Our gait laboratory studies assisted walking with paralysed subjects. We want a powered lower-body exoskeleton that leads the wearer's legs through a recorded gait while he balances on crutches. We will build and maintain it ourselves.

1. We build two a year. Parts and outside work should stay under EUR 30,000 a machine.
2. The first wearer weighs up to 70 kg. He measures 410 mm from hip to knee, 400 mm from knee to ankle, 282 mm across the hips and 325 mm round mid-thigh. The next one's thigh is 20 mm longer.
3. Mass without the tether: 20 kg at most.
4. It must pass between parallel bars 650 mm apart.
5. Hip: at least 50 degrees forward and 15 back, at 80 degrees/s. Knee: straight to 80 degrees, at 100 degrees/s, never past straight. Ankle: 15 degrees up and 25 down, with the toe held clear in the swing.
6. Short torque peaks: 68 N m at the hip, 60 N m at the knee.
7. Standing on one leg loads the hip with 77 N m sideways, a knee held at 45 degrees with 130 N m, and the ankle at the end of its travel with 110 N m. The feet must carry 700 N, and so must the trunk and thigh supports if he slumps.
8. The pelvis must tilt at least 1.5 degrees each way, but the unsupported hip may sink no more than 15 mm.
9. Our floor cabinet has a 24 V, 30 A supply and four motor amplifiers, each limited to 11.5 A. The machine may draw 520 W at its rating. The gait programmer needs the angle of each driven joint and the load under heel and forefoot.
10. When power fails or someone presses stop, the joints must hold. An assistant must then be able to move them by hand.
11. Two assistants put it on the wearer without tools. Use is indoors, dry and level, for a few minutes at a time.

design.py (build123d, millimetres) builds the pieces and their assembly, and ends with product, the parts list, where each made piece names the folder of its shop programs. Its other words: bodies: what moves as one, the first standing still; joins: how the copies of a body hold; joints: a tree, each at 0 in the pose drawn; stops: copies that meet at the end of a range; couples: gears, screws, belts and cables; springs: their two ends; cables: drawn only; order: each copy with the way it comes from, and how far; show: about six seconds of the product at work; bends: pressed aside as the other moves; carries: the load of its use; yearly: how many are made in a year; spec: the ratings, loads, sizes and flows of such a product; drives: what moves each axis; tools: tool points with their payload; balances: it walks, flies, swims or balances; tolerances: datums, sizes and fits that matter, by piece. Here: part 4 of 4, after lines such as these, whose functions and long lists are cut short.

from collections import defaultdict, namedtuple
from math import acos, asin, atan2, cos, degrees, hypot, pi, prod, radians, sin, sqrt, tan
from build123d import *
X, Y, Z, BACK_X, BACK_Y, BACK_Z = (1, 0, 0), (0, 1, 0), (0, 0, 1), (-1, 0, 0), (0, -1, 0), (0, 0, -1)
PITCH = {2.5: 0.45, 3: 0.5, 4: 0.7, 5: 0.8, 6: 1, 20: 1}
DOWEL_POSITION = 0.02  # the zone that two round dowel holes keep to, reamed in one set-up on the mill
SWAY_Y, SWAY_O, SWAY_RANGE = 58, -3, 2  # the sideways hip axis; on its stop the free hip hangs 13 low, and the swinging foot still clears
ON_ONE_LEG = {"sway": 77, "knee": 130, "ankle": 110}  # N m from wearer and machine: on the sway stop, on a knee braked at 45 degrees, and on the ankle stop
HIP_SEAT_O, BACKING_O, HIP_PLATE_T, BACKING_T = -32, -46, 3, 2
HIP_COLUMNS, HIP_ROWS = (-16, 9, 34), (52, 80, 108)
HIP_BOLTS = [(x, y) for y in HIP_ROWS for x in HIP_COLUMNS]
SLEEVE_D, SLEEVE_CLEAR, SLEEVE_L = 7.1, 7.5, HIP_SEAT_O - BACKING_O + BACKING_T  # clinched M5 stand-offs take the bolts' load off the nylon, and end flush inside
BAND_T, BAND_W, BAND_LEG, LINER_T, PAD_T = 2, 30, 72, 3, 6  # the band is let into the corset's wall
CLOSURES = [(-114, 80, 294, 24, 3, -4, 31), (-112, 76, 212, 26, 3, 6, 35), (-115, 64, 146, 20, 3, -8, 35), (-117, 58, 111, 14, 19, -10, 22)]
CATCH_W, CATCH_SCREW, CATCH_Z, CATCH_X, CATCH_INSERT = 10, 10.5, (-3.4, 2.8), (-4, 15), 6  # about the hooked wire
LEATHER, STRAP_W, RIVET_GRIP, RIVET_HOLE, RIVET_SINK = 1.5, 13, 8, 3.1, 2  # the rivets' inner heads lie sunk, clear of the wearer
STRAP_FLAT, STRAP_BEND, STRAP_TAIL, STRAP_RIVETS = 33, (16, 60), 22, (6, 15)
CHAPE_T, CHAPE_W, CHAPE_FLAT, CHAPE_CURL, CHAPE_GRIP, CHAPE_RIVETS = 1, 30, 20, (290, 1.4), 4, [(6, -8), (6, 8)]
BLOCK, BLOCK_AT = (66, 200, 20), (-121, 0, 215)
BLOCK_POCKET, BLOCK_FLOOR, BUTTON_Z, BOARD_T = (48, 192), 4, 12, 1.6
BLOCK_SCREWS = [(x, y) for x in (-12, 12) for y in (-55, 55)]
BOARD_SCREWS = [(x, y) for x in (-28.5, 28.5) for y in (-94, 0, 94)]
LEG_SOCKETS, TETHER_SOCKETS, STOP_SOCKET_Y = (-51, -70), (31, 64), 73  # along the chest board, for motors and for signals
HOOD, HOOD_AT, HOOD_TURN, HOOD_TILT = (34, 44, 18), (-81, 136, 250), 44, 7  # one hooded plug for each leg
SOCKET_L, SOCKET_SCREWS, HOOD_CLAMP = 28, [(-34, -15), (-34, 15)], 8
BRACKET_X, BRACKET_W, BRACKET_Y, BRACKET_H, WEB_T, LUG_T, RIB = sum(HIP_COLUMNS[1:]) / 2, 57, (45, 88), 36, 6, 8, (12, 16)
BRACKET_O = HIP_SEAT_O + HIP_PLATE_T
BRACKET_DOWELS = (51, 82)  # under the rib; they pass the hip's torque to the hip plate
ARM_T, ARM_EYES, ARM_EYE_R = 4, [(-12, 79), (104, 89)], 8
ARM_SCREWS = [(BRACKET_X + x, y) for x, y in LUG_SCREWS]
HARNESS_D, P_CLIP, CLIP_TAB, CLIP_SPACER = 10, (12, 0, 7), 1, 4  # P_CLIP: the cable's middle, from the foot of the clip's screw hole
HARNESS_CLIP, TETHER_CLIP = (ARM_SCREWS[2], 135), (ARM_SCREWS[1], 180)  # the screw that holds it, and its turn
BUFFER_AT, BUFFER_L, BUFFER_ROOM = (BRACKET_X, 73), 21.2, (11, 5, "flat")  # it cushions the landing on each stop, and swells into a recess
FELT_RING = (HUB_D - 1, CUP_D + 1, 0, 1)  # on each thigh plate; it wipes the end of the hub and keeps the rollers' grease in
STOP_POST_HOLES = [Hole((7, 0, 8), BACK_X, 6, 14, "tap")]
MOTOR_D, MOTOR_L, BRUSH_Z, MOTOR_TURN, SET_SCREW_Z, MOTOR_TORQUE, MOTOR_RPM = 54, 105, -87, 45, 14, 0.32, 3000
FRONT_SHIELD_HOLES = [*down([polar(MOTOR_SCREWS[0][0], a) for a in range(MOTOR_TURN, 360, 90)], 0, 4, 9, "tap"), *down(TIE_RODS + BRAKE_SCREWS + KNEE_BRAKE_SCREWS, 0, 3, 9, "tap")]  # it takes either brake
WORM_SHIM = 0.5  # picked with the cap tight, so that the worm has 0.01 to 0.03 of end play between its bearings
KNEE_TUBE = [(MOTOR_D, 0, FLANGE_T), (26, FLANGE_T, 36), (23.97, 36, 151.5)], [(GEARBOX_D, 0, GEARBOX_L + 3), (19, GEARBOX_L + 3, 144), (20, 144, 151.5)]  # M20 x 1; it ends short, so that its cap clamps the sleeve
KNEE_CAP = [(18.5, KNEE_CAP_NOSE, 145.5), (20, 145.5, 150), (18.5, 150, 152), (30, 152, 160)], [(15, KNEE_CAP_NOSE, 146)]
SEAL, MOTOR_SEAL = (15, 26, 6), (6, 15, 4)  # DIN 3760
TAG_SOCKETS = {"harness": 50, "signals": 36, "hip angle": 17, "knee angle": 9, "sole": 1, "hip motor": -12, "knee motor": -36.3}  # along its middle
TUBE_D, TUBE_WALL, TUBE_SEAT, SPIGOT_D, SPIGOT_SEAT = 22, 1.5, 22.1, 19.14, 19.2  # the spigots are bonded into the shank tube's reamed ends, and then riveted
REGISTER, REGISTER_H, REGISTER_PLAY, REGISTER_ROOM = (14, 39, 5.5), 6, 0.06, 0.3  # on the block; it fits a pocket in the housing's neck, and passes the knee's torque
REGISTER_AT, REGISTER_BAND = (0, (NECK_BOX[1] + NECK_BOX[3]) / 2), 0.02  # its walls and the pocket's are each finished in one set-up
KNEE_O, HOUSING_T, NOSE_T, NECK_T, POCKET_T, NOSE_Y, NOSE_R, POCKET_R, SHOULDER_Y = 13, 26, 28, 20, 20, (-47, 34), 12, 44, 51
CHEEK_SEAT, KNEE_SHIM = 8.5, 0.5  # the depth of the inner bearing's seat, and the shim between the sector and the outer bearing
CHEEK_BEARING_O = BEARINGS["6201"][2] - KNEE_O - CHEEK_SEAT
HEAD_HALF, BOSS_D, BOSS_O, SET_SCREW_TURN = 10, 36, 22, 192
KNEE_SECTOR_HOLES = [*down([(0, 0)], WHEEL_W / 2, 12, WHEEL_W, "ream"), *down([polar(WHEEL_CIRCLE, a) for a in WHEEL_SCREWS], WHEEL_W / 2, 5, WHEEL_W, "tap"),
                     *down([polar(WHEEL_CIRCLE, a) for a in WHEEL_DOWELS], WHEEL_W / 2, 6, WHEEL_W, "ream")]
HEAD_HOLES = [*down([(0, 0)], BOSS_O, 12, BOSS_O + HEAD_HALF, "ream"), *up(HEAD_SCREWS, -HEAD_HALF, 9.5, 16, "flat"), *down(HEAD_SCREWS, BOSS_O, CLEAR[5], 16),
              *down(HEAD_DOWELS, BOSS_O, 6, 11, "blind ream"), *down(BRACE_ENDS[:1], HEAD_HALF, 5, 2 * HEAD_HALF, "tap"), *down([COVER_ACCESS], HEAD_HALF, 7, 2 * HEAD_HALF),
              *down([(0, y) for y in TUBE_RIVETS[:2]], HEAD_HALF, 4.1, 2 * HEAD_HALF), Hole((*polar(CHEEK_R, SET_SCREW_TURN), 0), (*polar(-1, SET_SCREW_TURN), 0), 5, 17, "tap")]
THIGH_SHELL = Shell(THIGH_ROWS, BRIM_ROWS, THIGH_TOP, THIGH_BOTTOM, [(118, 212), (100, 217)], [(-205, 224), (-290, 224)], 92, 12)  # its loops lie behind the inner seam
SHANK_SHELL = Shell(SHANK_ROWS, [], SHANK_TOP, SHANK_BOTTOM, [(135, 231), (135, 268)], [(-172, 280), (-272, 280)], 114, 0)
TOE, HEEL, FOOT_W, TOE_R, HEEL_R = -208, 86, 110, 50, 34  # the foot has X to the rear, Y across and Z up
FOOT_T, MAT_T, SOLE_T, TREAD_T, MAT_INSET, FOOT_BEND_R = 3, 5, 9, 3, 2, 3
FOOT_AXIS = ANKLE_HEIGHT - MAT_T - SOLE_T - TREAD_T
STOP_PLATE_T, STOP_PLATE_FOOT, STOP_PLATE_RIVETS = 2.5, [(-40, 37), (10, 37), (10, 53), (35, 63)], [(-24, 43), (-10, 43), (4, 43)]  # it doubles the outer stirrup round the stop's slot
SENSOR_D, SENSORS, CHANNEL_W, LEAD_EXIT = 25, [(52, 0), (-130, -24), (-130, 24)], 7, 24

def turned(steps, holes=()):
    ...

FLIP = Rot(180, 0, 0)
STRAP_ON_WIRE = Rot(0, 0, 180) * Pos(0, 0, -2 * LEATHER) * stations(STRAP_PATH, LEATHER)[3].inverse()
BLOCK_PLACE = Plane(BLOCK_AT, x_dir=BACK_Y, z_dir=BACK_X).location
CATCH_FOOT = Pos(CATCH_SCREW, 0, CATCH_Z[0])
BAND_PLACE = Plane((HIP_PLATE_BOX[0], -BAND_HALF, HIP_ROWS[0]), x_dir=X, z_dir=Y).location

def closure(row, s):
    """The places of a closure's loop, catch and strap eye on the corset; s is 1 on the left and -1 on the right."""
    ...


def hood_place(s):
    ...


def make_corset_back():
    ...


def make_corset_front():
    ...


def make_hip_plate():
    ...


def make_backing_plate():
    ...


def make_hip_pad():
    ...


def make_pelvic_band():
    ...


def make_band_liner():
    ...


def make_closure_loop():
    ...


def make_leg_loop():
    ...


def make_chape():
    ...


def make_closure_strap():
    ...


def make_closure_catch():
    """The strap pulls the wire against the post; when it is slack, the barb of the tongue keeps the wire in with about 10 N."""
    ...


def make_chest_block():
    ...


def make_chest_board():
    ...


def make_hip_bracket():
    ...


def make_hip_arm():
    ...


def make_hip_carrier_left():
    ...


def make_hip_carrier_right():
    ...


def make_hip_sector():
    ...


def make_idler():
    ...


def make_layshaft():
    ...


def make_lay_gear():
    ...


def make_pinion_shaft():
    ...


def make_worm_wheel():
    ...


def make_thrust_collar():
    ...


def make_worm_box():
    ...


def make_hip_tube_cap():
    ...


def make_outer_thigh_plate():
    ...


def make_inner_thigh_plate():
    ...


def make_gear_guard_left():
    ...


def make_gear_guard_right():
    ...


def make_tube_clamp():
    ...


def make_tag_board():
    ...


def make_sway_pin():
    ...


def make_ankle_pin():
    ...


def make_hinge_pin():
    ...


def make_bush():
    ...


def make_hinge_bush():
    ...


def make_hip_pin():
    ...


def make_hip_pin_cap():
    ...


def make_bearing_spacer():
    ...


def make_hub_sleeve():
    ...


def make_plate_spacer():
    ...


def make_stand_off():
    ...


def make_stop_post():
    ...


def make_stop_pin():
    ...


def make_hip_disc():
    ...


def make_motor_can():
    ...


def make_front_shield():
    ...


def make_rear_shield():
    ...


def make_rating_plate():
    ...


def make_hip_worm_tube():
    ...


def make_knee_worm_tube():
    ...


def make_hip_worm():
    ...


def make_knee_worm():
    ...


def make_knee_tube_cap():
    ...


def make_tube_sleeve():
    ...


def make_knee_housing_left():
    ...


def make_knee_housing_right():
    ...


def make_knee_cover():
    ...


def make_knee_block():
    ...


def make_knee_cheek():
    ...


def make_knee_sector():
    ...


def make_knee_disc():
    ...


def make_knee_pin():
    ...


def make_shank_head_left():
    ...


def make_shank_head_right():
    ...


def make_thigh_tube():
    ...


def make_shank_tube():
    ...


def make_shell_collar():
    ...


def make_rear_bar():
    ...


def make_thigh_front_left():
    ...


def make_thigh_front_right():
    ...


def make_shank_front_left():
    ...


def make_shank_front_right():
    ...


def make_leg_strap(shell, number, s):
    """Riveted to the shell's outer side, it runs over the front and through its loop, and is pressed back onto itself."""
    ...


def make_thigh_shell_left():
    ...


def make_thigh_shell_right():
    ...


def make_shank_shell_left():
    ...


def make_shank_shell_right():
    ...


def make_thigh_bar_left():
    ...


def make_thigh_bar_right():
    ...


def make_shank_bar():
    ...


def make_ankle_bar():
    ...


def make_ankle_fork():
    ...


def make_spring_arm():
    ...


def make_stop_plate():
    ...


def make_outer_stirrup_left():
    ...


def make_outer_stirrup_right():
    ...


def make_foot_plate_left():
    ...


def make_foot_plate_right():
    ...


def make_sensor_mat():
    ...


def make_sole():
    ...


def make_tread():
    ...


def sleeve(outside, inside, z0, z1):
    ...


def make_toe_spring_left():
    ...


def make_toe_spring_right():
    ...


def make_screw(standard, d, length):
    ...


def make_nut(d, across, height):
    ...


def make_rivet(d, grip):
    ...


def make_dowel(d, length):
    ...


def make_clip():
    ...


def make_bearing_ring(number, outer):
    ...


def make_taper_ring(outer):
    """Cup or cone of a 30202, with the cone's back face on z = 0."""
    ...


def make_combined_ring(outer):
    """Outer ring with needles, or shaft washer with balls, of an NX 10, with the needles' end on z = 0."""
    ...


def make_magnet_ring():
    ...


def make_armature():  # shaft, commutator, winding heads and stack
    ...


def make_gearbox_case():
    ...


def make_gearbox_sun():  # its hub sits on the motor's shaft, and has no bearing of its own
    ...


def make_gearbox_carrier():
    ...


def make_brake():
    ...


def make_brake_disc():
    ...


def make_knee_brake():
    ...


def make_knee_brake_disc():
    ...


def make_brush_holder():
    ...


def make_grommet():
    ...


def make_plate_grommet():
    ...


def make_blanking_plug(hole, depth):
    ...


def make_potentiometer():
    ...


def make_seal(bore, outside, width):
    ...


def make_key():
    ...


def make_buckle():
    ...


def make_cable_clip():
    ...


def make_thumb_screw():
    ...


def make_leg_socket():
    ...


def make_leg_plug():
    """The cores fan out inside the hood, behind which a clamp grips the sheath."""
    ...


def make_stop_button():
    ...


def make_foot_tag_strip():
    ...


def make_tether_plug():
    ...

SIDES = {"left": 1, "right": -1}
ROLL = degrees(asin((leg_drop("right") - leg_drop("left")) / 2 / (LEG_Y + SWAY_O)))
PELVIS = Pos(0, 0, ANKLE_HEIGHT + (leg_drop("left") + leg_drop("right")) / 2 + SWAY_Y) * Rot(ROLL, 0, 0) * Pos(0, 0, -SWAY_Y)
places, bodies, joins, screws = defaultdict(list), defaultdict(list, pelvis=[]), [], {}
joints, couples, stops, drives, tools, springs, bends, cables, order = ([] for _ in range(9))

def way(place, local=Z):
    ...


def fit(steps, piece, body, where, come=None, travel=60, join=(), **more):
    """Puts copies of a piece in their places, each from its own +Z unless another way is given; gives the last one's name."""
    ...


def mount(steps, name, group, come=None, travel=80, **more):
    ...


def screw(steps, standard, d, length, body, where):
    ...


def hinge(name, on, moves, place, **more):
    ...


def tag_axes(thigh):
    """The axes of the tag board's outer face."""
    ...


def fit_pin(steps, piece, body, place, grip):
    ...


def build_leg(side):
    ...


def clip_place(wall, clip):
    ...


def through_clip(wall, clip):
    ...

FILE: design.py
def hang_leg(side):
    """Hip plate and bracket are screwed to the sleeves of the backing plate, and the leg is pinned into the bracket."""
    leg, wall, thigh, carrier, buffer = build_leg(side)
    inside, outside = [], []
    backing = fit(inside, "Backing plate", "pelvis", wall.flat(BACKING_O - BACKING_T, BACKING_T))
    fit(inside, "Clinch sleeve", "pelvis", [wall.outward(spot, BACKING_O - BACKING_T) for spot in HIP_BOLTS], wall.inward, 30, (backing, "press"))
    mount(order, f"{side} backing plate", inside, wall.inward, 60)
    fit(order, "Hip plate", "pelvis", wall.flat(HIP_SEAT_O, HIP_PLATE_T), wall.out)
    bracket = fit(outside, "Hip bracket", "pelvis", wall.at((BRACKET_X, 0), BRACKET_O) * Rot(0, 90 - 90 * wall.s, 0))
    fit(outside, "Dowel 6x12", "pelvis", [wall.outward((BRACKET_X, y), HIP_SEAT_O) for y in BRACKET_DOWELS], wall.inward, 30, (bracket, "press"))
    mount(order, f"{side} hip bracket", outside, wall.out, 60)
    for x, y in HIP_BOLTS:
        long = x > HIP_COLUMNS[0] and y < HIP_ROWS[2]
        screw(order, "ISO7380", 5, 20 if long else 16, "pelvis", wall.outward((x, y), BRACKET_O + WEB_T * long))
    fit(order, "Hip pad", "pelvis", wall.flat(BACKING_O - BACKING_T - PAD_T, PAD_T), wall.inward, join=(backing, "glue"))
    mount(order, f"{side} leg", leg, wall.out, 220)
    fit_pin(order, "Sway pin", "pelvis", wall.outward((BRACKET_X + BRACKET_W / 2, SWAY_Y), SWAY_O) * Rot(0, 90, 0), BRACKET_W)
    arm = fit(order, "Hip arm", "pelvis", wall.flat(BRACKET_O + BRACKET_H, ARM_T), wall.out)
    clips = dict([HARNESS_CLIP] if wall.s > 0 else [HARNESS_CLIP, TETHER_CLIP])
    screw(order, "ISO7380", 4, 12, "pelvis", [wall.outward(spot, BRACKET_O + BRACKET_H + ARM_T) for spot in ARM_SCREWS if spot not in clips])
    for place in (clip_place(wall, clip) for clip in clips.items()):
        fit(order, "Clip spacer", "pelvis", place * Pos(0, 0, -CLIP_SPACER))
        fit(order, "Cable clip", "pelvis", place)
        screw(order, "ISO7380", 4, 16, "pelvis", place * Pos(0, 0, CLIP_TAB))
    hinge(f"{side} sway", "pelvis", f"{side} hip carrier", wall.at((BRACKET_X, SWAY_Y), SWAY_O) * Rot(0, 90, 0), range=[ROLL - SWAY_RANGE, ROLL + SWAY_RANGE], lifted=True)
    stops.extend({"joint": f"{side} sway", "at": ROLL + k * wall.s * SWAY_RANGE, "between": [carrier, other]} for k, other in ((1, arm), (-1, bracket)))
    bends.extend([buffer, other] for other in (arm, bracket))
    return wall, thigh


def fit_corset_front():
    steps = []
    front = fit(steps, "Corset front", "pelvis", PELVIS)
    block = PELVIS * BLOCK_PLACE
    seats = [block * Pos(x, y) for x, y in BLOCK_SCREWS] + [PELVIS * hood_place(s) * Pos(x, y) for x, y in SOCKET_SCREWS for s in (1, -1)]
    fit(steps, "Insert M4", "pelvis", seats, join=(front, "press"))
    straps, sockets = [], []
    for s in (1, -1):
        for row in CLOSURES:
            loop, catch, eye = (PELVIS * place for place in closure(row, s))
            fit(steps, "Short insert M4", "pelvis", catch * CATCH_FOOT, join=(front, "press"))
            straps.append((loop, eye, fit(steps, "Closure catch", "pelvis", catch)))
            screw(steps, "ISO7380", 4, 12, "pelvis", catch * Pos(CATCH_SCREW, 0, CATCH_Z[1]))
        hood = PELVIS * hood_place(s)
        sockets.append((hood, fit(steps, "Leg socket", "pelvis", hood)))
        screw(steps, "ISO7380", 4, 16, "pelvis", [hood * Pos(x, y, HOOD[2] / 2) for x, y in SOCKET_SCREWS])
    fit(steps, "Chest block", "pelvis", block)
    screw(steps, "ISO7380", 4, 12, "pelvis", [block * Pos(x, y, BLOCK_FLOOR) for x, y in BLOCK_SCREWS])
    button = block * Pos(0, BLOCK[1] / 2, BUTTON_Z) * Rot(-90, 0, 0)
    fit(steps, "Stop button", "pelvis", button, travel=30)
    fit(steps, "Button nut", "pelvis", button * Pos(0, 0, (BLOCK_POCKET[1] - BLOCK[1]) / 2) * FLIP, travel=30)
    fit(steps, "Chest board", "pelvis", block * Pos(0, 0, BLOCK[2]))
    screw(steps, "ISO7380", 3, 8, "pelvis", [block * Pos(x, y, BLOCK[2] + BOARD_T) for x, y in BOARD_SCREWS])
    mount(order, "corset front", steps, BACK_X, 120)
    for loop, eye, catch in straps:
        fit(order, "Closure loop", "pelvis", loop, join=(catch, "snap"), path=[way(loop, (2 - CATCH_X[0], 0, 0)), way(loop, (0, 0, 30))])
        strap = fit(order, "Closure strap", "pelvis", eye * STRAP_ON_WIRE, in_place="threaded")
        fit(order, "Buckle", "pelvis", eye * Pos(25, 0, 0.1 - 2 * LEATHER), join=(strap, "clamp"), along=strap)
        fit(order, "Rivet 3x8", "pelvis", [eye * STRAP_ON_WIRE * Pos(x, 0, LEATHER) for x in STRAP_RIVETS], travel=30)
    for hood, socket in sockets:  # with both plugs pulled and the loops unhooked, the front comes off without a tool
        fit(order, "Leg plug", "pelvis", hood, way(hood, X), 30, (socket, "snap"))


def cable(d, finish, *runs):
    points = [point for run in runs for point in run]
    ways = [(b[1] - a[1]).normalized() for a, b in zip(points, points[1:])]
    ways = [(a + b).normalized() for a, b in zip([ways[0], *ways], [*ways, ways[-1]])]
    cables.append({"d": d, "finish": finish, "through": [[body, tuple(p), tuple(w)] for (body, p), w in zip(points, ways)]})


def on_pelvis(place, *spots):
    return [("pelvis", (PELVIS * place * Pos(*spot)).position) for spot in spots]


def lay_leg_cables(wall, thigh, knee, shank, foot, hip_lead, knee_lead):
    s, hood, black, pale = wall.s, hood_place(wall.s), "black rubber", "#e4e0d4 plastic"
    tag = tag_axes(thigh)

    def plug(socket, height, x):
        """From a plug on the tag board, down one of its sides."""
        y = TAG_SOCKETS[socket]
        return tag.points((0, y, height), (x, y - 16, height + 3))

    # Leg harness: four motor cores of 1.5 mm2, three for the brakes and seven screened ones for the sensors. The keyed plugs in the boards' sockets are left off
    cable(HARNESS_D, black, on_pelvis(BLOCK_PLACE, (s * BLOCK[0] / 2, LEG_SOCKETS[0], 27), (s * 60, -47, 22), (s * 70, -20, 14), (s * 73, 16, 13)),
          on_pelvis(hood, (-58, 0, 11), (-HOOD[0] / 2 - SOCKET_L, 0, HOOD[2] / 2)))
    cable(HARNESS_D, black, on_pelvis(hood, (HOOD[0] / 2 + HOOD_CLAMP, 0, HOOD[2] / 2), (34, 0, HOOD[2] / 2 - 1)),
          wall.points((-8, 194, -24), (42, 144, -20), (59, 114, 4)), through_clip(wall, HARNESS_CLIP), wall.points((0, 50, 30)),
          thigh.points((-32, 28, 32), (-44, -10, 32), (-39, -55, 38)), tag.points((3, TAG_SOCKETS["harness"] + 20, 17), (0, TAG_SOCKETS["harness"], 18)))
    cable(5, black, on_pelvis(BLOCK_PLACE, (s * BLOCK[0] / 2, LEG_SOCKETS[1], 25), (s * 52, -65, 24), (s * 60, -47, 22)))  # at both boards the small cores branch off
    cable(5, black, tag.points((3, TAG_SOCKETS["harness"] + 20, 17), (2, TAG_SOCKETS["harness"], 28), (0, TAG_SOCKETS["signals"] + 2, 22), (0, TAG_SOCKETS["signals"], 11)))
    cable(5, black, plug("hip motor", 15, -14), thigh.points((-44, -200, 32)), hip_lead[::-1])  # motor and brake
    cable(5, black, plug("knee motor", 15, 2), thigh.points((-8, -235, 46), (4, -280, 50), (-8, -304, 62), (-20, -278, 62)), knee_lead[::-1])
    cable(5, black, tag.points((0, TAG_SOCKETS["hip angle"], 9)), thigh.points((-8, -119, 42), (15, -96, 38), (23, -88, 24), (22, -86, 8), (11, -69, -8)))  # hip potentiometer
    cable(3, black, plug("knee angle", 9, 10), thigh.points((-2, -212, 32), (16, -245, 16), (26, -280, -17), (24, -330, -24)), knee.points((20, 50, -28), (8, 11, -28)))  # knee potentiometer
    cable(4.5, black, plug("sole", 9, 14), thigh.points((8, -208, 34), (24, -255, 22), (26, -310, 12), (28, -355, 2)), knee.points((46, 20, -16)),
          shank.points((46, -25, -19), (26, -80, -10), (16, -160, -4), (15, -250, -2), (17, -315, 0), (52, -362, 4)), foot.points((64, -20, 6), (52, -50, 7), (31, -58, 6)))  # sole sensors
    cable(1, black, shank.points(*[(x, -160, o) for x, o in ((19, -4), (10, 6), (0, 11.6), (-8.2, 8.2), (-11.6, 0), (-8.2, -8.2), (0, -11.6), (14, -8.4), (18.5, -5.5))]))  # cord that ties it to the shank tube
    middle, ball, rim_of = -FOOT_W / 2, SENSORS[1][0], SENSORS[2][1] - SENSOR_D / 2
    runs = {2: [(LEAD_EXIT + 6, middle), (SENSORS[0][0] - SENSOR_D / 2, middle)],
            **{-1 - k: [(LEAD_EXIT - 6, middle + k), (ball + 5, middle + k), (ball, middle + 6 * k), (ball, middle + rim_of * k)] for k in (1, -1)}}
    for lane, run in runs.items():  # two leads from the foot's tag strip to each sole sensor
        for core in (1, -1):
            x, y = LEAD_EXIT + lane, 0.8 * core - FOOT_AXIS - MAT_T / 2
            tab = (25.5 + lane, 36 - FOOT_AXIS - 2.5 * lane) if core > 0 else (28.5, 28 - FOOT_AXIS)
            cable(1.2, pale, foot.points((*tab, 7), (x + 14 + 2 * lane, y + 20, 11 - core), (x + 2, y + 5, 7 - core), (x, y, -2), (x, y, middle + 7), *[(a, y, o) for a, o in run]))
    cable(2.5, pale, foot.points((22, -55, 7), (0, -51, 7), (-16, -63, 6), (-6, -78, 7), (24, -65, 7)))  # the link of the screens
    for k in range(3):  # the harness's spare cores, laid back over the tag board
        cable(2.5, pale, thigh.points((-37 - 4 * k, -101, 44), (-26 - 9 * k, -122, 53), (-16 - 10 * k, -158, 55), (-21 - 2 * k, -181, 44)))
    cable(2.5, pale, wall.points((-10, 47, -27), (-20, 62, -10), (-38, 56, 16)), thigh.points((-50, 24, 28), (-53, -12, 32), (-54, -58, 36)), tag.points((-10, TAG_SOCKETS["harness"] + 3, 15)))  # earth bond across the hip


def build():
    back = fit(order, "Corset back", "pelvis", PELVIS)
    band = fit(order, "Pelvic band", "pelvis", PELVIS * BAND_PLACE, way(PELVIS, BACK_Z), 80, (back, "glue"))
    fit(order, "Band liner", "pelvis", PELVIS * BAND_PLACE * Pos(BAND_LEG, 0, BAND_T), way(PELVIS, BACK_Z), 80, (band, "glue"))
    hang_leg("left")
    wall, thigh = hang_leg("right")
    fit_corset_front()
    for k in (1, -1):  # the stop button's two leads
        cable(1.4, "black plastic", on_pelvis(BLOCK_PLACE, (2 * k, BLOCK[1] / 2 - 19, BUTTON_Z), (12 * k, STOP_SOCKET_Y + 3, 9), (9 * k, STOP_SOCKET_Y - 6, 8), (1.25 * k, STOP_SOCKET_Y, BLOCK[2] - 7)))
    cable(6, "black rubber", on_pelvis(BLOCK_PLACE, (-BLOCK[0] / 2, TETHER_SOCKETS[1], 25), (-70, TETHER_SOCKETS[1], 20)), on_pelvis(Location(), (-124, 108, 278)))  # the tether's small cores
    plug = Plane((-470, 400, 14), z_dir=(-1, 0.3, 0)).location
    fit(order, "Tether plug", "pelvis", plug)
    cable(HARNESS_D, "black rubber", on_pelvis(BLOCK_PLACE, (-BLOCK[0] / 2, TETHER_SOCKETS[0], 27), (-55, TETHER_SOCKETS[0], 24)),
          on_pelvis(Location(), (-124, 108, 278), (-93, 154, 281), (-64, 186, 258), (-42, 204, 195)), through_clip(wall, TETHER_CLIP), wall.points((-14, 40, 44)),
          thigh.points((-6, -15, 60), (6, -110, 66), (-30, -260, 74)), [("pelvis", Vector(p)) for p in ((-74, 278, 545), (-158, 305, 349), (-215, 322, 232), (-310, 348, 140), (-410, 382, 34), plug.position)])


build()


def copies(piece, part):
    return [place * part for place in places[piece]]


if __name__ == "__main__":
    assembly = Compound(children=[
        *copies("Corset back", make_corset_back()),  # Corset back
        *copies("Corset front", make_corset_front()),  # Corset front
        *copies("Hip plate", make_hip_plate()),  # Hip plate
        *copies("Backing plate", make_backing_plate()),  # Backing plate
        *copies("Pelvic band", make_pelvic_band()),  # Pelvic band
        *copies("Band liner", make_band_liner()),  # Band liner
        *copies("Hip pad", make_hip_pad()),  # Hip pad
        *copies("Closure loop", make_closure_loop()),  # Closure loop
        *copies("Closure strap", make_closure_strap()),  # Closure strap
        *copies("Closure catch", make_closure_catch()),  # Closure catch
        *copies("Chest block", make_chest_block()),  # Chest block
        *copies("Chest board", make_chest_board()),  # Chest board
        *copies("Hip bracket", make_hip_bracket()),  # Hip bracket
        *copies("Hip arm", make_hip_arm()),  # Hip arm
        *copies("Sway pin", make_sway_pin()),  # Sway pin
        *copies("Hip carrier left", make_hip_carrier_left()),  # Hip carrier left
        *copies("Hip carrier right", make_hip_carrier_right()),  # Hip carrier right
        *copies("Hip sector", make_hip_sector()),  # Hip sector
        *copies("Bearing spacer", make_bearing_spacer()),  # Bearing spacer
        *copies("Hub sleeve", make_hub_sleeve()),  # Hub sleeve
        *copies("Bush", make_bush()),  # Bush
        *copies("Inner thigh plate", make_inner_thigh_plate()),  # Inner thigh plate
        *copies("Outer thigh plate", make_outer_thigh_plate()),  # Outer thigh plate
        *copies("Hip pin", make_hip_pin()),  # Hip pin
        *copies("Hip pin cap", make_hip_pin_cap()),  # Hip pin cap
        *copies("Hip disc", make_hip_disc()),  # Hip disc
        *copies("Stop post", make_stop_post()),  # Stop post
        *copies("Idler", make_idler()),  # Idler
        *copies("Layshaft", make_layshaft()),  # Layshaft
        *copies("Lay gear", make_lay_gear()),  # Lay gear
        *copies("Pinion shaft", make_pinion_shaft()),  # Pinion shaft
        *copies("Worm wheel", make_worm_wheel()),  # Worm wheel
        *copies("Thrust collar", make_thrust_collar()),  # Thrust collar
        *copies("Worm box", make_worm_box()),  # Worm box
        *copies("Hip worm tube", make_hip_worm_tube()),  # Hip worm tube
        *copies("Hip tube cap", make_hip_tube_cap()),  # Hip tube cap
        *copies("Hip worm", make_hip_worm()),  # Hip worm
        *copies("Plate spacer", make_plate_spacer()),  # Plate spacer
        *copies("Gear guard left", make_gear_guard_left()),  # Gear guard left
        *copies("Gear guard right", make_gear_guard_right()),  # Gear guard right
        *copies("Stop pin", make_stop_pin()),  # Stop pin
        *copies("Tube clamp", make_tube_clamp()),  # Tube clamp
        *copies("Tag board", make_tag_board()),  # Tag board
        *copies("Motor can", make_motor_can()),  # Motor can
        *copies("Front shield", make_front_shield()),  # Front shield
        *copies("Rear shield", make_rear_shield()),  # Rear shield
        *copies("Rating plate", make_rating_plate()),  # Rating plate
        *copies("Thigh tube", make_thigh_tube()),  # Thigh tube
        *copies("Thigh shell left", make_thigh_shell_left()),  # Thigh shell left
        *copies("Thigh shell right", make_thigh_shell_right()),  # Thigh shell right
        *copies("Thigh front left", make_thigh_front_left()),  # Thigh front left
        *copies("Thigh front right", make_thigh_front_right()),  # Thigh front right
        *copies("Thigh bar left", make_thigh_bar_left()),  # Thigh bar left
        *copies("Thigh bar right", make_thigh_bar_right()),  # Thigh bar right
        *copies("Shell collar", make_shell_collar()),  # Shell collar
        *copies("Stand-off", make_stand_off()),  # Stand-off
        *copies("Leg loop", make_leg_loop()),  # Leg loop
        *copies("Chape", make_chape()),  # Chape
        *copies("Knee housing left", make_knee_housing_left()),  # Knee housing left
        *copies("Knee housing right", make_knee_housing_right()),  # Knee housing right
        *copies("Knee worm tube", make_knee_worm_tube()),  # Knee worm tube
        *copies("Knee worm", make_knee_worm()),  # Knee worm
        *copies("Tube sleeve", make_tube_sleeve()),  # Tube sleeve
        *copies("Knee tube cap", make_knee_tube_cap()),  # Knee tube cap
        *copies("Knee sector", make_knee_sector()),  # Knee sector
        *copies("Knee cover", make_knee_cover()),  # Knee cover
        *copies("Knee pin", make_knee_pin()),  # Knee pin
        *copies("Knee disc", make_knee_disc()),  # Knee disc
        *copies("Knee block", make_knee_block()),  # Knee block
        *copies("Knee cheek", make_knee_cheek()),  # Knee cheek
        *copies("Shank head left", make_shank_head_left()),  # Shank head left
        *copies("Shank head right", make_shank_head_right()),  # Shank head right
        *copies("Shank tube", make_shank_tube()),  # Shank tube
        *copies("Rear bar", make_rear_bar()),  # Rear bar
        *copies("Shank shell left", make_shank_shell_left()),  # Shank shell left
        *copies("Shank shell right", make_shank_shell_right()),  # Shank shell right
        *copies("Shank front left", make_shank_front_left()),  # Shank front left
        *copies("Shank front right", make_shank_front_right()),  # Shank front right
        *copies("Shank bar", make_shank_bar()),  # Shank bar
        *copies("Ankle bar", make_ankle_bar()),  # Ankle bar
        *copies("Hinge bush", make_hinge_bush()),  # Hinge bush
        *copies("Hinge pin", make_hinge_pin()),  # Hinge pin
        *copies("Ankle fork", make_ankle_fork()),  # Ankle fork
        *copies("Spring arm", make_spring_arm()),  # Spring arm
        *copies("Ankle pin", make_ankle_pin()),  # Ankle pin
        *copies("Toe spring left", make_toe_spring_left()),  # Toe spring left
        *copies("Toe spring right", make_toe_spring_right()),  # Toe spring right
        *copies("Outer stirrup left", make_outer_stirrup_left()),  # Outer stirrup left
        *copies("Outer stirrup right", make_outer_stirrup_right()),  # Outer stirrup right
        *copies("Foot plate left", make_foot_plate_left()),  # Foot plate left
        *copies("Foot plate right", make_foot_plate_right()),  # Foot plate right
        *copies("Stop plate", make_stop_plate()),  # Stop plate
        *copies("Sensor mat", make_sensor_mat()),  # Sensor mat
        *copies("Sole", make_sole()),  # Sole
        *copies("Tread", make_tread()),  # Tread
        *copies("Bearing 30202 outer", make_taper_ring(True)),  # Bearing 30202 outer
        *copies("Bearing 30202 inner", make_taper_ring(False)),  # Bearing 30202 inner
        *copies("Bearing 6201 outer", make_bearing_ring("6201", True)),  # Bearing 6201 outer
        *copies("Bearing 6201 inner", make_bearing_ring("6201", False)),  # Bearing 6201 inner
        *copies("Bearing 71800 outer", make_bearing_ring("71800", True)),  # Bearing 71800 outer
        *copies("Bearing 71800 inner", make_bearing_ring("71800", False)),  # Bearing 71800 inner
        *copies("Bearing NX10 outer", make_combined_ring(True)),  # Bearing NX10 outer
        *copies("Bearing NX10 inner", make_combined_ring(False)),  # Bearing NX10 inner
        *copies("Bearing 698 outer", make_bearing_ring("698", True)),  # Bearing 698 outer
        *copies("Bearing 698 inner", make_bearing_ring("698", False)),  # Bearing 698 inner
        *copies("Bearing 696 outer", make_bearing_ring("696", True)),  # Bearing 696 outer
        *copies("Bearing 696 inner", make_bearing_ring("696", False)),  # Bearing 696 inner
        *copies("Hip magnet ring", make_magnet_ring()),  # Hip magnet ring
        *copies("Hip armature", make_armature()),  # Hip armature
        *copies("Knee magnet ring", make_magnet_ring()),  # Knee magnet ring
        *copies("Knee armature", make_armature()),  # Knee armature
        *copies("Gearbox case", make_gearbox_case()),  # Gearbox case
        *copies("Gearbox sun", make_gearbox_sun()),  # Gearbox sun
        *copies("Gearbox carrier", make_gearbox_carrier()),  # Gearbox carrier
        *copies("Brush holder", make_brush_holder()),  # Brush holder
        *copies("Brake", make_brake()),  # Brake
        *copies("Brake disc", make_brake_disc()),  # Brake disc
        *copies("Knee brake", make_knee_brake()),  # Knee brake
        *copies("Knee brake disc", make_knee_brake_disc()),  # Knee brake disc
        *copies("Grommet", make_grommet()),  # Grommet
        *copies("Plate grommet", make_plate_grommet()),  # Plate grommet
        *copies("Sight plug", make_blanking_plug(12, 5)),  # Sight plug
        *copies("Blanking plug", make_blanking_plug(8, 2.4)),  # Blanking plug
        *copies("Potentiometer", make_potentiometer()),  # Potentiometer
        *copies("Potentiometer hub", sleeve(14, 9.96, 1.5, 8)),  # Potentiometer hub
        *copies("Shaft seal", make_seal(*SEAL)),  # Shaft seal
        *copies("Motor seal", make_seal(*MOTOR_SEAL)),  # Motor seal
        *copies("Key", make_key()),  # Key
        *copies("Sway buffer", sleeve(8, 0, -BUFFER_L / 2, BUFFER_L / 2)),  # Sway buffer
        *copies("Felt ring", sleeve(*FELT_RING)),  # Felt ring
        *copies("Shim 15", sleeve(20, 15.1, 0, 1)),  # Shim 15
        *copies("Shim 12", sleeve(17, 12.1, 0, KNEE_SHIM)),  # Shim 12
        *copies("Worm shim", sleeve(18.9, 15, 0, WORM_SHIM)),  # Worm shim
        *copies("Spacer ring 12", sleeve(17, 12.1, 0, -HEAD_HALF - CHEEK_BEARING_O)),  # Spacer ring 12
        *copies("Cable clip", make_cable_clip()),  # Cable clip
        *copies("Clip spacer", sleeve(8, 4.3, 0, CLIP_SPACER)),  # Clip spacer
        *copies("Board spacer", sleeve(6, 3.2, 0, 4)),  # Board spacer
        *copies("Thumb screw", make_thumb_screw()),  # Thumb screw
        *copies("Buckle", make_buckle()),  # Buckle
        *copies("Thigh strap upper left", make_leg_strap(THIGH_SHELL, 0, 1)),  # Thigh strap upper left
        *copies("Thigh strap upper right", make_leg_strap(THIGH_SHELL, 0, -1)),  # Thigh strap upper right
        *copies("Thigh strap lower left", make_leg_strap(THIGH_SHELL, 1, 1)),  # Thigh strap lower left
        *copies("Thigh strap lower right", make_leg_strap(THIGH_SHELL, 1, -1)),  # Thigh strap lower right
        *copies("Shank strap upper left", make_leg_strap(SHANK_SHELL, 0, 1)),  # Shank strap upper left
        *copies("Shank strap upper right", make_leg_strap(SHANK_SHELL, 0, -1)),  # Shank strap upper right
        *copies("Shank strap lower left", make_leg_strap(SHANK_SHELL, 1, 1)),  # Shank strap lower left
        *copies("Shank strap lower right", make_leg_strap(SHANK_SHELL, 1, -1)),  # Shank strap lower right
        *copies("Leg socket", make_leg_socket()),  # Leg socket
        *copies("Leg plug", make_leg_plug()),  # Leg plug
        *copies("Stop button", make_stop_button()),  # Stop button
        *copies("Button nut", make_nut(8, 13, 4)),  # Button nut
        *copies("Tether plug", make_tether_plug()),  # Tether plug
        *copies("Foot tag strip", make_foot_tag_strip()),  # Foot tag strip
        *copies("Sole sensor", sleeve(SENSOR_D, 0, 0, MAT_T)),  # Sole sensor
        *copies("Dowel 3x8", make_dowel(3, 8)),  # Dowel 3x8
        *copies("Dowel 4x12", make_dowel(4, 12)),  # Dowel 4x12
        *copies("Dowel 6x12", make_dowel(6, 12)),  # Dowel 6x12
        *copies("Dowel 6x20", make_dowel(6, 20)),  # Dowel 6x20
        *copies("Rivet 3x4", make_rivet(3, CHAPE_GRIP)),  # Rivet 3x4
        *copies("Rivet 3x8", make_rivet(3, RIVET_GRIP)),  # Rivet 3x8
        *copies("Rivet 4x5.5", make_rivet(4, FOOT_T + STOP_PLATE_T)),  # Rivet 4x5.5
        *copies("Rivet 4x20", make_rivet(4, 2 * HEAD_HALF)),  # Rivet 4x20
        *copies("Rivet 4x22", make_rivet(4, TUBE_D)),  # Rivet 4x22
        *copies("Insert M4", sleeve(5, 4, -8, 0)),  # Insert M4
        *copies("Short insert M4", sleeve(5, 4, -CATCH_INSERT, 0)),  # Short insert M4
        *copies("Insert M5", sleeve(6, 5, -8, 0)),  # Insert M5
        *copies("Clinch sleeve", sleeve(SLEEVE_D, 5, 0, SLEEVE_L)),  # Clinch sleeve
        *copies("Lock nut", make_nut(6, 10, 3)),  # Lock nut
        *copies("Washer M5", sleeve(10, 5.3, 0, 1)),  # Washer M5
        *copies("Nut M3", make_nut(3, 5.5, 2.4)),  # Nut M3
        *copies("Tie rod", turned(([(3, -104, 0)], []))),  # Tie rod
        *copies("Clip", make_clip()),  # Clip
        *copies("Countersunk screw M3x10", make_screw("ISO10642", 3, 10)),  # Countersunk screw M3x10
        *copies("Countersunk screw M4x10", make_screw("ISO10642", 4, 10)),  # Countersunk screw M4x10
        *copies("Countersunk screw M4x12", make_screw("ISO10642", 4, 12)),  # Countersunk screw M4x12
        *copies("Countersunk screw M5x55", make_screw("ISO10642", 5, 55)),  # Countersunk screw M5x55
        *copies("Stop screw M6x35", make_screw("ISO4017", 6, 35)),  # Stop screw M6x35
        *copies("Stop screw M6x80", make_screw("ISO4017", 6, 80)),  # Stop screw M6x80
        *copies("Set screw M4x5", make_screw("ISO4026", 4, 5)),  # Set screw M4x5
        *copies("Set screw M5x12", make_screw("ISO4026", 5, 12)),  # Set screw M5x12
        *copies("Cap screw M3x20", make_screw("ISO4762", 3, 20)),  # Cap screw M3x20
        *copies("Cap screw M5x8", make_screw("ISO4762", 5, 8)),  # Cap screw M5x8
        *copies("Cap screw M5x25", make_screw("ISO4762", 5, 25)),  # Cap screw M5x25
        *copies("Cap screw M5x30", make_screw("ISO4762", 5, 30)),  # Cap screw M5x30
        *copies("Cap screw M6x20", make_screw("ISO4762", 6, 20)),  # Cap screw M6x20
        *copies("Button screw M2.5x4", make_screw("ISO7380", 2.5, 4)),  # Button screw M2.5x4
        *copies("Button screw M3x6", make_screw("ISO7380", 3, 6)),  # Button screw M3x6
        *copies("Button screw M3x8", make_screw("ISO7380", 3, 8)),  # Button screw M3x8
        *copies("Button screw M3x10", make_screw("ISO7380", 3, 10)),  # Button screw M3x10
        *copies("Button screw M4x12", make_screw("ISO7380", 4, 12)),  # Button screw M4x12
        *copies("Button screw M4x16", make_screw("ISO7380", 4, 16)),  # Button screw M4x16
        *copies("Button screw M5x16", make_screw("ISO7380", 5, 16)),  # Button screw M5x16
        *copies("Button screw M5x20", make_screw("ISO7380", 5, 20)),  # Button screw M5x20
        *copies("Button screw M5x30", make_screw("ISO7380", 5, 30)),  # Button screw M5x30
        *copies("Button screw M5x35", make_screw("ISO7380", 5, 35)),  # Button screw M5x35
        *copies("Button screw M5x40", make_screw("ISO7380", 5, 40)),  # Button screw M5x40
        *copies("Button screw M5x45", make_screw("ISO7380", 5, 45)),  # Button screw M5x45
        *copies("Button screw M6x12", make_screw("ISO7380", 6, 12)),  # Button screw M6x12
        *copies("Button screw M6x45", make_screw("ISO7380", 6, 45)),  # Button screw M6x45
    ])

ALUMINIUM, HARD_ALUMINIUM, SHEET_ALUMINIUM = "aluminium 6061-T6", "aluminium 7075-T6", "aluminium 5052-H32"
ALLOY_STEEL, STAINLESS_304 = "alloy steel 42CrMo4", "stainless steel 304"
SHELL, LINING, HIDE, GREY, DARK = "#c9c6bd plastic", "#8d8a84 plastic", "#77736c plastic", "#a9aaa7 paint", "#1d1d1e paint"
BRIGHT, STEEL, STAINLESS, BLACKENED, BRONZE, TUBE = "aluminium", "steel", "stainless steel", "blackened steel", "bronze", "#4c4c4b paint"
MADE = {
    "Corset back": ("PA12", SHELL),
    "Corset front": ("PA12", SHELL),
    "Hip plate": (ALUMINIUM, BRIGHT),
    "Backing plate": (ALUMINIUM, BRIGHT),
    "Pelvic band": (SHEET_ALUMINIUM, BRIGHT),
    "Band liner": ("foam", LINING),
    "Hip pad": ("foam", LINING),
    "Closure loop": (STAINLESS_304, STAINLESS),
    "Closure strap": ("leather", HIDE),
    "Closure catch": ("PA12", "black plastic"),
    "Chest block": ("phenolic laminate", "black plastic"),
    "Chest board": ("FR4", "black plastic"),
    "Hip bracket": (HARD_ALUMINIUM, DARK),
    "Hip arm": (HARD_ALUMINIUM, DARK),
    "Sway pin": (ALLOY_STEEL, STEEL),
    "Hip carrier left": (HARD_ALUMINIUM, DARK),
    "Hip carrier right": (HARD_ALUMINIUM, DARK),
    "Hip sector": (ALLOY_STEEL, BLACKENED),
    "Bearing spacer": (ALUMINIUM, BRIGHT),
    "Hub sleeve": (ALUMINIUM, BRIGHT),
    "Bush": ("phosphor bronze", BRONZE),
    "Inner thigh plate": (HARD_ALUMINIUM, BRIGHT),
    "Outer thigh plate": (HARD_ALUMINIUM, BRIGHT),
    "Hip pin": (ALLOY_STEEL, STEEL),
    "Hip pin cap": (HARD_ALUMINIUM, DARK),
    "Hip disc": (ALUMINIUM, BRIGHT),
    "Stop post": (STAINLESS_304, STAINLESS),
    "Idler": ("case-hardening steel 16MnCr5", STEEL),
    "Layshaft": ("case-hardening steel 16MnCr5", STEEL),
    "Lay gear": ("case-hardening steel 16MnCr5", STEEL),
    "Pinion shaft": ("case-hardening steel 16MnCr5", STEEL),
    "Worm wheel": ("phosphor bronze", BRONZE),
    "Thrust collar": ("phosphor bronze", BRONZE),
    "Worm box": (ALUMINIUM, DARK),
    "Hip worm tube": (ALUMINIUM, BRIGHT),
    "Hip tube cap": (HARD_ALUMINIUM, DARK),
    "Hip worm": (ALLOY_STEEL, STEEL),
    "Plate spacer": (ALUMINIUM, BRIGHT),
    "Gear guard left": ("PA12", "black plastic"),
    "Gear guard right": ("PA12", "black plastic"),
    "Stop pin": (ALLOY_STEEL, STEEL),
    "Tube clamp": (ALUMINIUM, BRIGHT),
    "Tag board": ("FR4", "white plastic"),
    "Motor can": ("mild steel S235", GREY),
    "Front shield": (ALUMINIUM, GREY),
    "Rear shield": (ALUMINIUM, GREY),
    "Rating plate": (SHEET_ALUMINIUM, BRIGHT),
    "Thigh tube": (ALLOY_STEEL, TUBE),  # seamless chrome-molybdenum tube, bought quenched and tempered (+QT)
    "Thigh shell left": ("PA12", SHELL),
    "Thigh shell right": ("PA12", SHELL),
    "Thigh front left": ("PA12", SHELL),
    "Thigh front right": ("PA12", SHELL),
    "Thigh bar left": (STAINLESS_304, STAINLESS),
    "Thigh bar right": (STAINLESS_304, STAINLESS),
    "Shell collar": (ALUMINIUM, DARK),
    "Stand-off": (ALUMINIUM, BRIGHT),
    "Leg loop": (STAINLESS_304, STAINLESS),
    "Chape": (STAINLESS_304, STEEL),
    "Knee housing left": (ALUMINIUM, BRIGHT),
    "Knee housing right": (ALUMINIUM, BRIGHT),
    "Knee worm tube": (ALUMINIUM, BRIGHT),
    "Knee worm": ("case-hardening steel 20MnCr5", STEEL),
    "Tube sleeve": (ALUMINIUM, BRIGHT),
    "Knee tube cap": (ALUMINIUM, BRIGHT),
    "Knee sector": ("bronze CuAl10", BRONZE),  # wrought CuAl10Ni5Fe4, CW307G R740
    "Knee cover": (SHEET_ALUMINIUM, BRIGHT),
    "Knee pin": (ALLOY_STEEL, STEEL),
    "Knee disc": (ALUMINIUM, BRIGHT),
    "Knee block": (ALUMINIUM, BRIGHT),
    "Knee cheek": (HARD_ALUMINIUM, DARK),
    "Shank head left": (HARD_ALUMINIUM, DARK),
    "Shank head right": (HARD_ALUMINIUM, DARK),
    "Shank tube": (ALLOY_STEEL, TUBE),  # from the same tube as the thigh's
    "Rear bar": (ALUMINIUM, BRIGHT),
    "Shank shell left": ("PA12", SHELL),
    "Shank shell right": ("PA12", SHELL),
    "Shank front left": ("PA12", SHELL),
    "Shank front right": ("PA12", SHELL),
    "Shank bar": (STAINLESS_304, STAINLESS),
    "Ankle bar": (STAINLESS_304, STAINLESS),
    "Hinge bush": ("phosphor bronze", BRONZE),
    "Hinge pin": (ALLOY_STEEL, STEEL),
    "Ankle fork": (HARD_ALUMINIUM, BRIGHT),

    "Spring arm": (HARD_ALUMINIUM, DARK),
    "Ankle pin": (ALLOY_STEEL, STEEL),
    "Toe spring left": ("spring steel", BLACKENED),
    "Toe spring right": ("spring steel", BLACKENED),
    "Outer stirrup left": (HARD_ALUMINIUM, GREY),
    "Outer stirrup right": (HARD_ALUMINIUM, GREY),
    "Foot plate left": (SHEET_ALUMINIUM, GREY),
    "Foot plate right": (SHEET_ALUMINIUM, GREY),
    "Stop plate": (HARD_ALUMINIUM, GREY),
    "Sensor mat": ("cork", "#2b2826 plastic"),
    "Sole": ("plywood", "#6f6f6c paint"),
    "Tread": ("rubber", "dark grey rubber"),
}
GEARBOX = "planetary gearbox 22 mm, 4 to 1, 2 N m, 3 N m peak, hexagon output shaft"
BOUGHT = {
    "Hip magnet ring": {"bought": "frameless brushed DC motor 51 x 42, 24 V 100 W 3000 rpm", "finish": BLACKENED, "grams": 170},
    "Hip armature": {"bought": "frameless brushed DC motor 51 x 42, 24 V 100 W 3000 rpm", "finish": "copper", "grams": 340},
    "Knee magnet ring": {"bought": "frameless brushed DC motor 51 x 42, 24 V 100 W 3000 rpm", "finish": BLACKENED, "grams": 170},
    "Knee armature": {"bought": "frameless brushed DC motor 51 x 42, 24 V 100 W 3000 rpm", "finish": "copper", "grams": 340},
    "Gearbox case": {"bought": GEARBOX, "finish": STEEL, "grams": 45},
    "Gearbox sun": {"bought": GEARBOX, "finish": STEEL, "grams": 13,
                    "threads": [{"male": False, "d": 4, "pitch": 0.7, "from": [7.5, 0, SET_SCREW_Z], "to": [2, 0, SET_SCREW_Z]}]},
    "Gearbox carrier": {"bought": GEARBOX, "finish": STEEL, "grams": 15},
    "Brush holder": {"bought": "cartridge brush holder 10 mm with carbon brush and cap, 16 A", "finish": "black plastic", "grams": 5},
    "Brake": {"bought": "spring-applied brake 35 x 18, 24 V 4 W, 0.3 N m", "finish": STEEL, "grams": 80},
    "Brake disc": {"bought": "spring-applied brake 35 x 18, 24 V 4 W, 0.3 N m", "finish": BLACKENED, "grams": 12},
    "Knee brake": {"bought": "spring-applied brake 48 x 14, 24 V 5 W, 0.6 N m", "finish": STEEL, "grams": 105},
    "Knee brake disc": {"bought": "spring-applied brake 48 x 14, 24 V 5 W, 0.6 N m", "finish": BLACKENED, "grams": 15},
    "Grommet": {"bought": "cable grommet 5.5 x 9", "finish": "black rubber", "material": "rubber", "grams": 1},
    "Plate grommet": {"bought": "cable grommet 7 x 11 x 6", "finish": "black rubber", "material": "rubber", "grams": 1},
    "Sight plug": {"bought": "blanking plug 12", "finish": "black rubber", "material": "rubber NBR", "grams": 0.8},
    "Blanking plug": {"bought": "blanking plug 8", "finish": "black rubber", "material": "rubber NBR", "grams": 0.3},
    "Potentiometer": {"bought": "hollow-shaft servo potentiometer 5 kOhm, 340 degrees, ribbed push-on hub for 10 mm", "finish": "black plastic", "grams": 9},
    "Potentiometer hub": {"bought": "hollow-shaft servo potentiometer 5 kOhm, 340 degrees, ribbed push-on hub for 10 mm", "finish": "white plastic", "grams": 2},
    "Shaft seal": {"bought": "DIN 3760 shaft seal 15 x 26 x 6", "finish": "black rubber", "material": "rubber NBR", "grams": 5},
    "Motor seal": {"bought": "shaft seal 6 x 15 x 4", "finish": "black rubber", "material": "rubber NBR", "grams": 1.5},
    "Key": {"bought": "DIN 6885 parallel key A 4 x 4 x 14", "finish": STEEL, "grams": 1},
    "Sway buffer": {"bought": "rubber buffer cord 8 mm, 70 Shore A", "finish": "black rubber", "material": "rubber NR", "grams": 2},
    "Felt ring": {"bought": "felt ring 36 x 43 x 1", "finish": LINING, "material": "felt", "grams": 0.2},
    "Shim 15": {"bought": "shim ring 15 x 20 x 1", "finish": STEEL, "grams": 1},
    "Shim 12": {"bought": "shim ring 12 x 17 x 0.5", "finish": STEEL, "grams": 0.5},
    "Worm shim": {"bought": "shim ring 15 x 19 x 0.5", "finish": STEEL, "grams": 0.4},
    "Spacer ring 12": {"bought": "spacer ring 12 x 17 x 1.5", "finish": STEEL, "grams": 1.5},
    "Cable clip": {"bought": "DIN 3016 rubber-lined cable clamp for 10 mm, band 9", "finish": "black rubber", "grams": 3},
    "Clip spacer": {"bought": "steel spacer 4.3 x 8 x 4", "finish": BLACKENED, "grams": 1},
    "Board spacer": {"bought": "nylon spacer 3.2 x 6 x 4", "finish": "white plastic", "material": "PA6", "grams": 0.1},
    "Thumb screw": {"bought": "thumb screw M5 x 12 with plastic knob", "finish": "black plastic", "grams": 6,
                    "threads": [{"male": True, "d": 5, "pitch": 0.8, "from": [0, 0, 0], "to": [0, 0, -12]}]},
    "Buckle": {"bought": "slide buckle clip for 13 mm strap", "finish": STAINLESS, "grams": 3},
    **{f"{limb} strap {level} {side}": {"bought": "hook-and-loop strap 30 x 200", "finish": "#d2cfc6 plastic", "material": "fabric", "grams": 5}
       for limb in ("Thigh", "Shank") for level in ("upper", "lower") for side in SIDES},
    "Leg socket": {"bought": "keyed surface socket with cable gland, 4 contacts of 16 A and 10 of 3 A", "finish": "black plastic", "material": "PBT-GF30", "grams": 25},
    "Leg plug": {"bought": "keyed latching plug with metal hood and cable clamp, 4 contacts of 16 A and 10 of 3 A", "finish": BRIGHT, "grams": 40},
    "Stop button": {"bought": "latching stop button switch M8 x 1, one break contact, 30 V 2 A", "finish": "black plastic", "grams": 6,
                    "threads": [{"male": True, "d": 8, "pitch": 1, "from": [0, 0, 0], "to": [0, 0, -9]}]},
    "Button nut": {"bought": "ISO4035 M8x1"},
    "Tether plug": {"bought": "keyed circular cable plug, 8 contacts of 16 A and 20 of 3 A", "finish": "black plastic", "grams": 60},
    "Foot tag strip": {"bought": "4-way terminal strip", "finish": "white plastic", "grams": 5},
    "Sole sensor": {"bought": "piezo-ceramic force sensor 25 x 5, 1 kN", "finish": "brass", "grams": 12},
    "Dowel 3x8": {"bought": "ISO2338 3x8"},
    "Dowel 4x12": {"bought": "ISO2338 4x12"},
    "Dowel 6x12": {"bought": "ISO2338 6x12"},
    "Dowel 6x20": {"bought": "ISO2338 6x20"},
    "Rivet 3x4": {"bought": "RIVET 3x4"},
    "Rivet 3x8": {"bought": "RIVET 3x8"},
    "Rivet 4x5.5": {"bought": "RIVET 4x5.5"},
    "Rivet 4x20": {"bought": "RIVET 4x20"},
    "Rivet 4x22": {"bought": "RIVET 4x22"},
    "Insert M4": {"bought": "INSERT M4x8"},
    "Short insert M4": {"bought": f"INSERT M4x{CATCH_INSERT}"},
    "Insert M5": {"bought": "INSERT M5x8"},
    "Clinch sleeve": {"bought": f"STANDOFF M5x{SLEEVE_L}"},
    "Lock nut": {"bought": "ISO4035 M6"},
    "Washer M5": {"bought": "ISO7089 M5"},
    "Nut M3": {"bought": "ISO4032 M3"},
    "Tie rod": {"bought": "ROD M3x104"},
    "Clip": {"bought": "DIN6799 6"},
    **{f"Bearing {number} {part}": {"bought": f"BEARING {number}"} for number in ("6201", "698", "696") for part in ("outer", "inner")},
    **{f"Bearing 71800 {part}": {"bought": "angular contact ball bearing 71800 AC, 10 x 19 x 5", "finish": STEEL, "grams": 2.5} for part in ("outer", "inner")},
    **{f"Bearing NX10 {part}": {"bought": "combined needle roller and thrust ball bearing NX 10 Z, 10 x 19 x 18, static 3.7 kN radial and 7.2 kN axial", "finish": STEEL, "grams": grams}
       for part, grams in (("outer", 20), ("inner", 5))},
    **{f"Bearing 30202 {part}": {"bought": "tapered roller bearing 30202, 15 x 35 x 11.75", "finish": STEEL, "grams": grams} for part, grams in (("outer", 20), ("inner", 33))},
    **{piece: {"bought": f"{standard} M{d}x{length}"} for piece, (standard, d, length) in screws.items()},
}
pieces = {name: {"folder": name.lower().replace(" ", "_").replace("-", "_"), "material": material, "finish": finish} for name, (material, finish) in MADE.items()} | BOUGHT
pieces["Chape"]["set"] = True  # its hook is rolled shut round the loop
for name, holes in (("Stop post", STOP_POST_HOLES), ("Front shield", FRONT_SHIELD_HOLES)):
    pieces[name]["threads"] = [{"male": False, "d": h.d, "pitch": PITCH[h.d], "from": h.at, "to": tuple(Vector(h.at) + Vector(h.along) * h.depth)} for h in holes]
pieces["Knee worm tube"]["threads"] = [{"male": False, "d": 20, "pitch": 1, "from": [0, 0, KNEE_TUBE[1][-1][2]], "to": [0, 0, KNEE_TUBE[1][-1][1]]}]
pieces["Knee tube cap"]["threads"] = [{"male": True, "d": 20, "pitch": 1, "from": [0, 0, KNEE_CAP[0][1][1]], "to": [0, 0, KNEE_CAP[0][1][2]]}]


def dowel_positions(holes, d, s=1):
    """The close positions of a piece's holes for dowels of one size; s is -1 on a mirrored piece."""
    walls = [Vector(h.at) + Vector(h.along) * h.depth / 2 + Vector(0, d / 2) for h in holes if h.d == d and "ream" in h.kind]
    return {"features": [{"at": [p.X, p.Y, s * p.Z], "position": DOWEL_POSITION} for p in walls]}


def register_walls(z, play=0):
    """The close places of the four walls of the knee's register, or of its pocket, at the height z."""
    (x, y), across, along = REGISTER_AT, (REGISTER[0] - play) / 2, (REGISTER[1] - play) / 2
    return {"features": [{"at": [x + dx, y + dy, z], "place": REGISTER_BAND} for k in (1, -1) for dx, dy in ((k * across, 0), (0, k * along))]}


tolerances = {
    "together": [["Hip plate", "Hip bracket"]],  # bolted together, drilled and reamed through both, and kept as a pair
    "Knee sector": dowel_positions(KNEE_SECTOR_HOLES, 6),  # both of its dowels carry the knee's torque, so both holes stay round
    **{f"Shank head {side}": dowel_positions(HEAD_HOLES, 6, s) for side, s in SIDES.items()},
    "Knee block": register_walls(KNEE_O + REGISTER_H / 2, REGISTER_PLAY),
    **{f"Knee housing {side}": register_walls(s * REGISTER_H / 2) for side, s in SIDES.items()},
}


def gait(seconds, left, right, sway=0):
    move = {f"{side} {joint}": angle for side, leg in (("left", left), ("right", right)) for joint, angle in zip(("hip", "knee", "ankle", "sway"), (*leg, sway))}
    return {"move": move, "seconds": seconds}


product = {
    "name": "Active exoskeleton with electric drives",
    "yearly": 2,
    "pieces": pieces,
    "bodies": bodies,
    "joins": joins,
    "joints": sorted(joints, key=lambda joint: [joint["name"].endswith(end) for end in ("sway", "hip", "knee", "")].index(True)),
    "tolerances": tolerances,
    "stops": stops,
    "couples": couples,
    "springs": springs,
    "bends": bends,
    "drives": drives,  # rated for a walk of some minutes; at rest, brake and worm hold each joint without current
    "tools": tools,  # the wearer's legs, which shells and foot plates carry through the swing
    "balances": True,  # it walks; its wearer keeps the balance, on crutches
    # The floor cabinet (24 V 30 A supply, gait programmer, four fused servo amplifiers) is left out; the tether's plug goes to it.
    # Motor rails: four amplifier outputs, +-24 V, 5.2 A rated and limited to 11.5 A. Each runs through the tether, a 16 A stop relay
    #   on the chest board, the leg plug, the leg harness, the tag board and a motor cable to its brushes; no contact is for less than 16 A.
    # Control rail: 24 V 0.9 A from the cabinet, through a PTC fuse, the hold-to-run switch and the stop button on the chest block. Each joint's brake
    #   (4 W at the hip, 5 W at the knee) and relay coil return by a core of their own, through the ready output of its amplifier. A stop brakes all four joints;
    #   a blown fuse, an open motor line or the programmer brakes one.
    # Sensor rail: 5 V 10 mA from the regulator on the chest board, ahead of both switches and with its own return. It feeds the potentiometers and the
    #   sole sensors' buffers on the tag boards. Their ten signals go back to the programmer with a sense core for each pole of the 5 V.
    "cables": cables,
    "order": order,  # screws, nuts and the knee tube caps are set with removable thread locker; gears and bushes are greased, and each wheel is run in with its worm
    "show": [gait(0.9, (-22, 55, 10), (6, 0, -6)), gait(0.7, (-46, 45, 4), (12, 0, -12)), gait(0.7, (-24, 0, 24), (24, 0, -24), 2 * ROLL),
             gait(0.9, (-18, 0, 18), (2, 55, -14), 2 * ROLL), gait(0.7, (-12, 0, 12), (-22, 45, -20), 2 * ROLL), gait(0.7, (0, 0, 0), (0, 0, 0)),
             gait(0.9, (-60, 75, 14), (10, 0, -10)), gait(0.9, (0, 0, 0), (0, 0, 0))],
    "carries": [{"on": ["Foot plate left-1", "Foot plate right-1"], "newtons": 700},  # a wearer of 70 kg stands on the foot plates,
                {"on": ["Corset back-1", "Thigh shell left-1", "Thigh shell right-1"], "newtons": 700}],  # or hangs in the corset and sits on the thigh brims
    "spec": {"grams": 15600,
             "volts": 24, "watts": 520,  # taken from the cabinet, with all four motors at their rating
             "loads": [{"joint": axis["joint"], "newton_metres": axis["peak"]} for axis in drives]
             + [{"joint": f"{side} {joint}", "newton_metres": moment} for side in SIDES for joint, moment in ON_ONE_LEG.items()]},
}
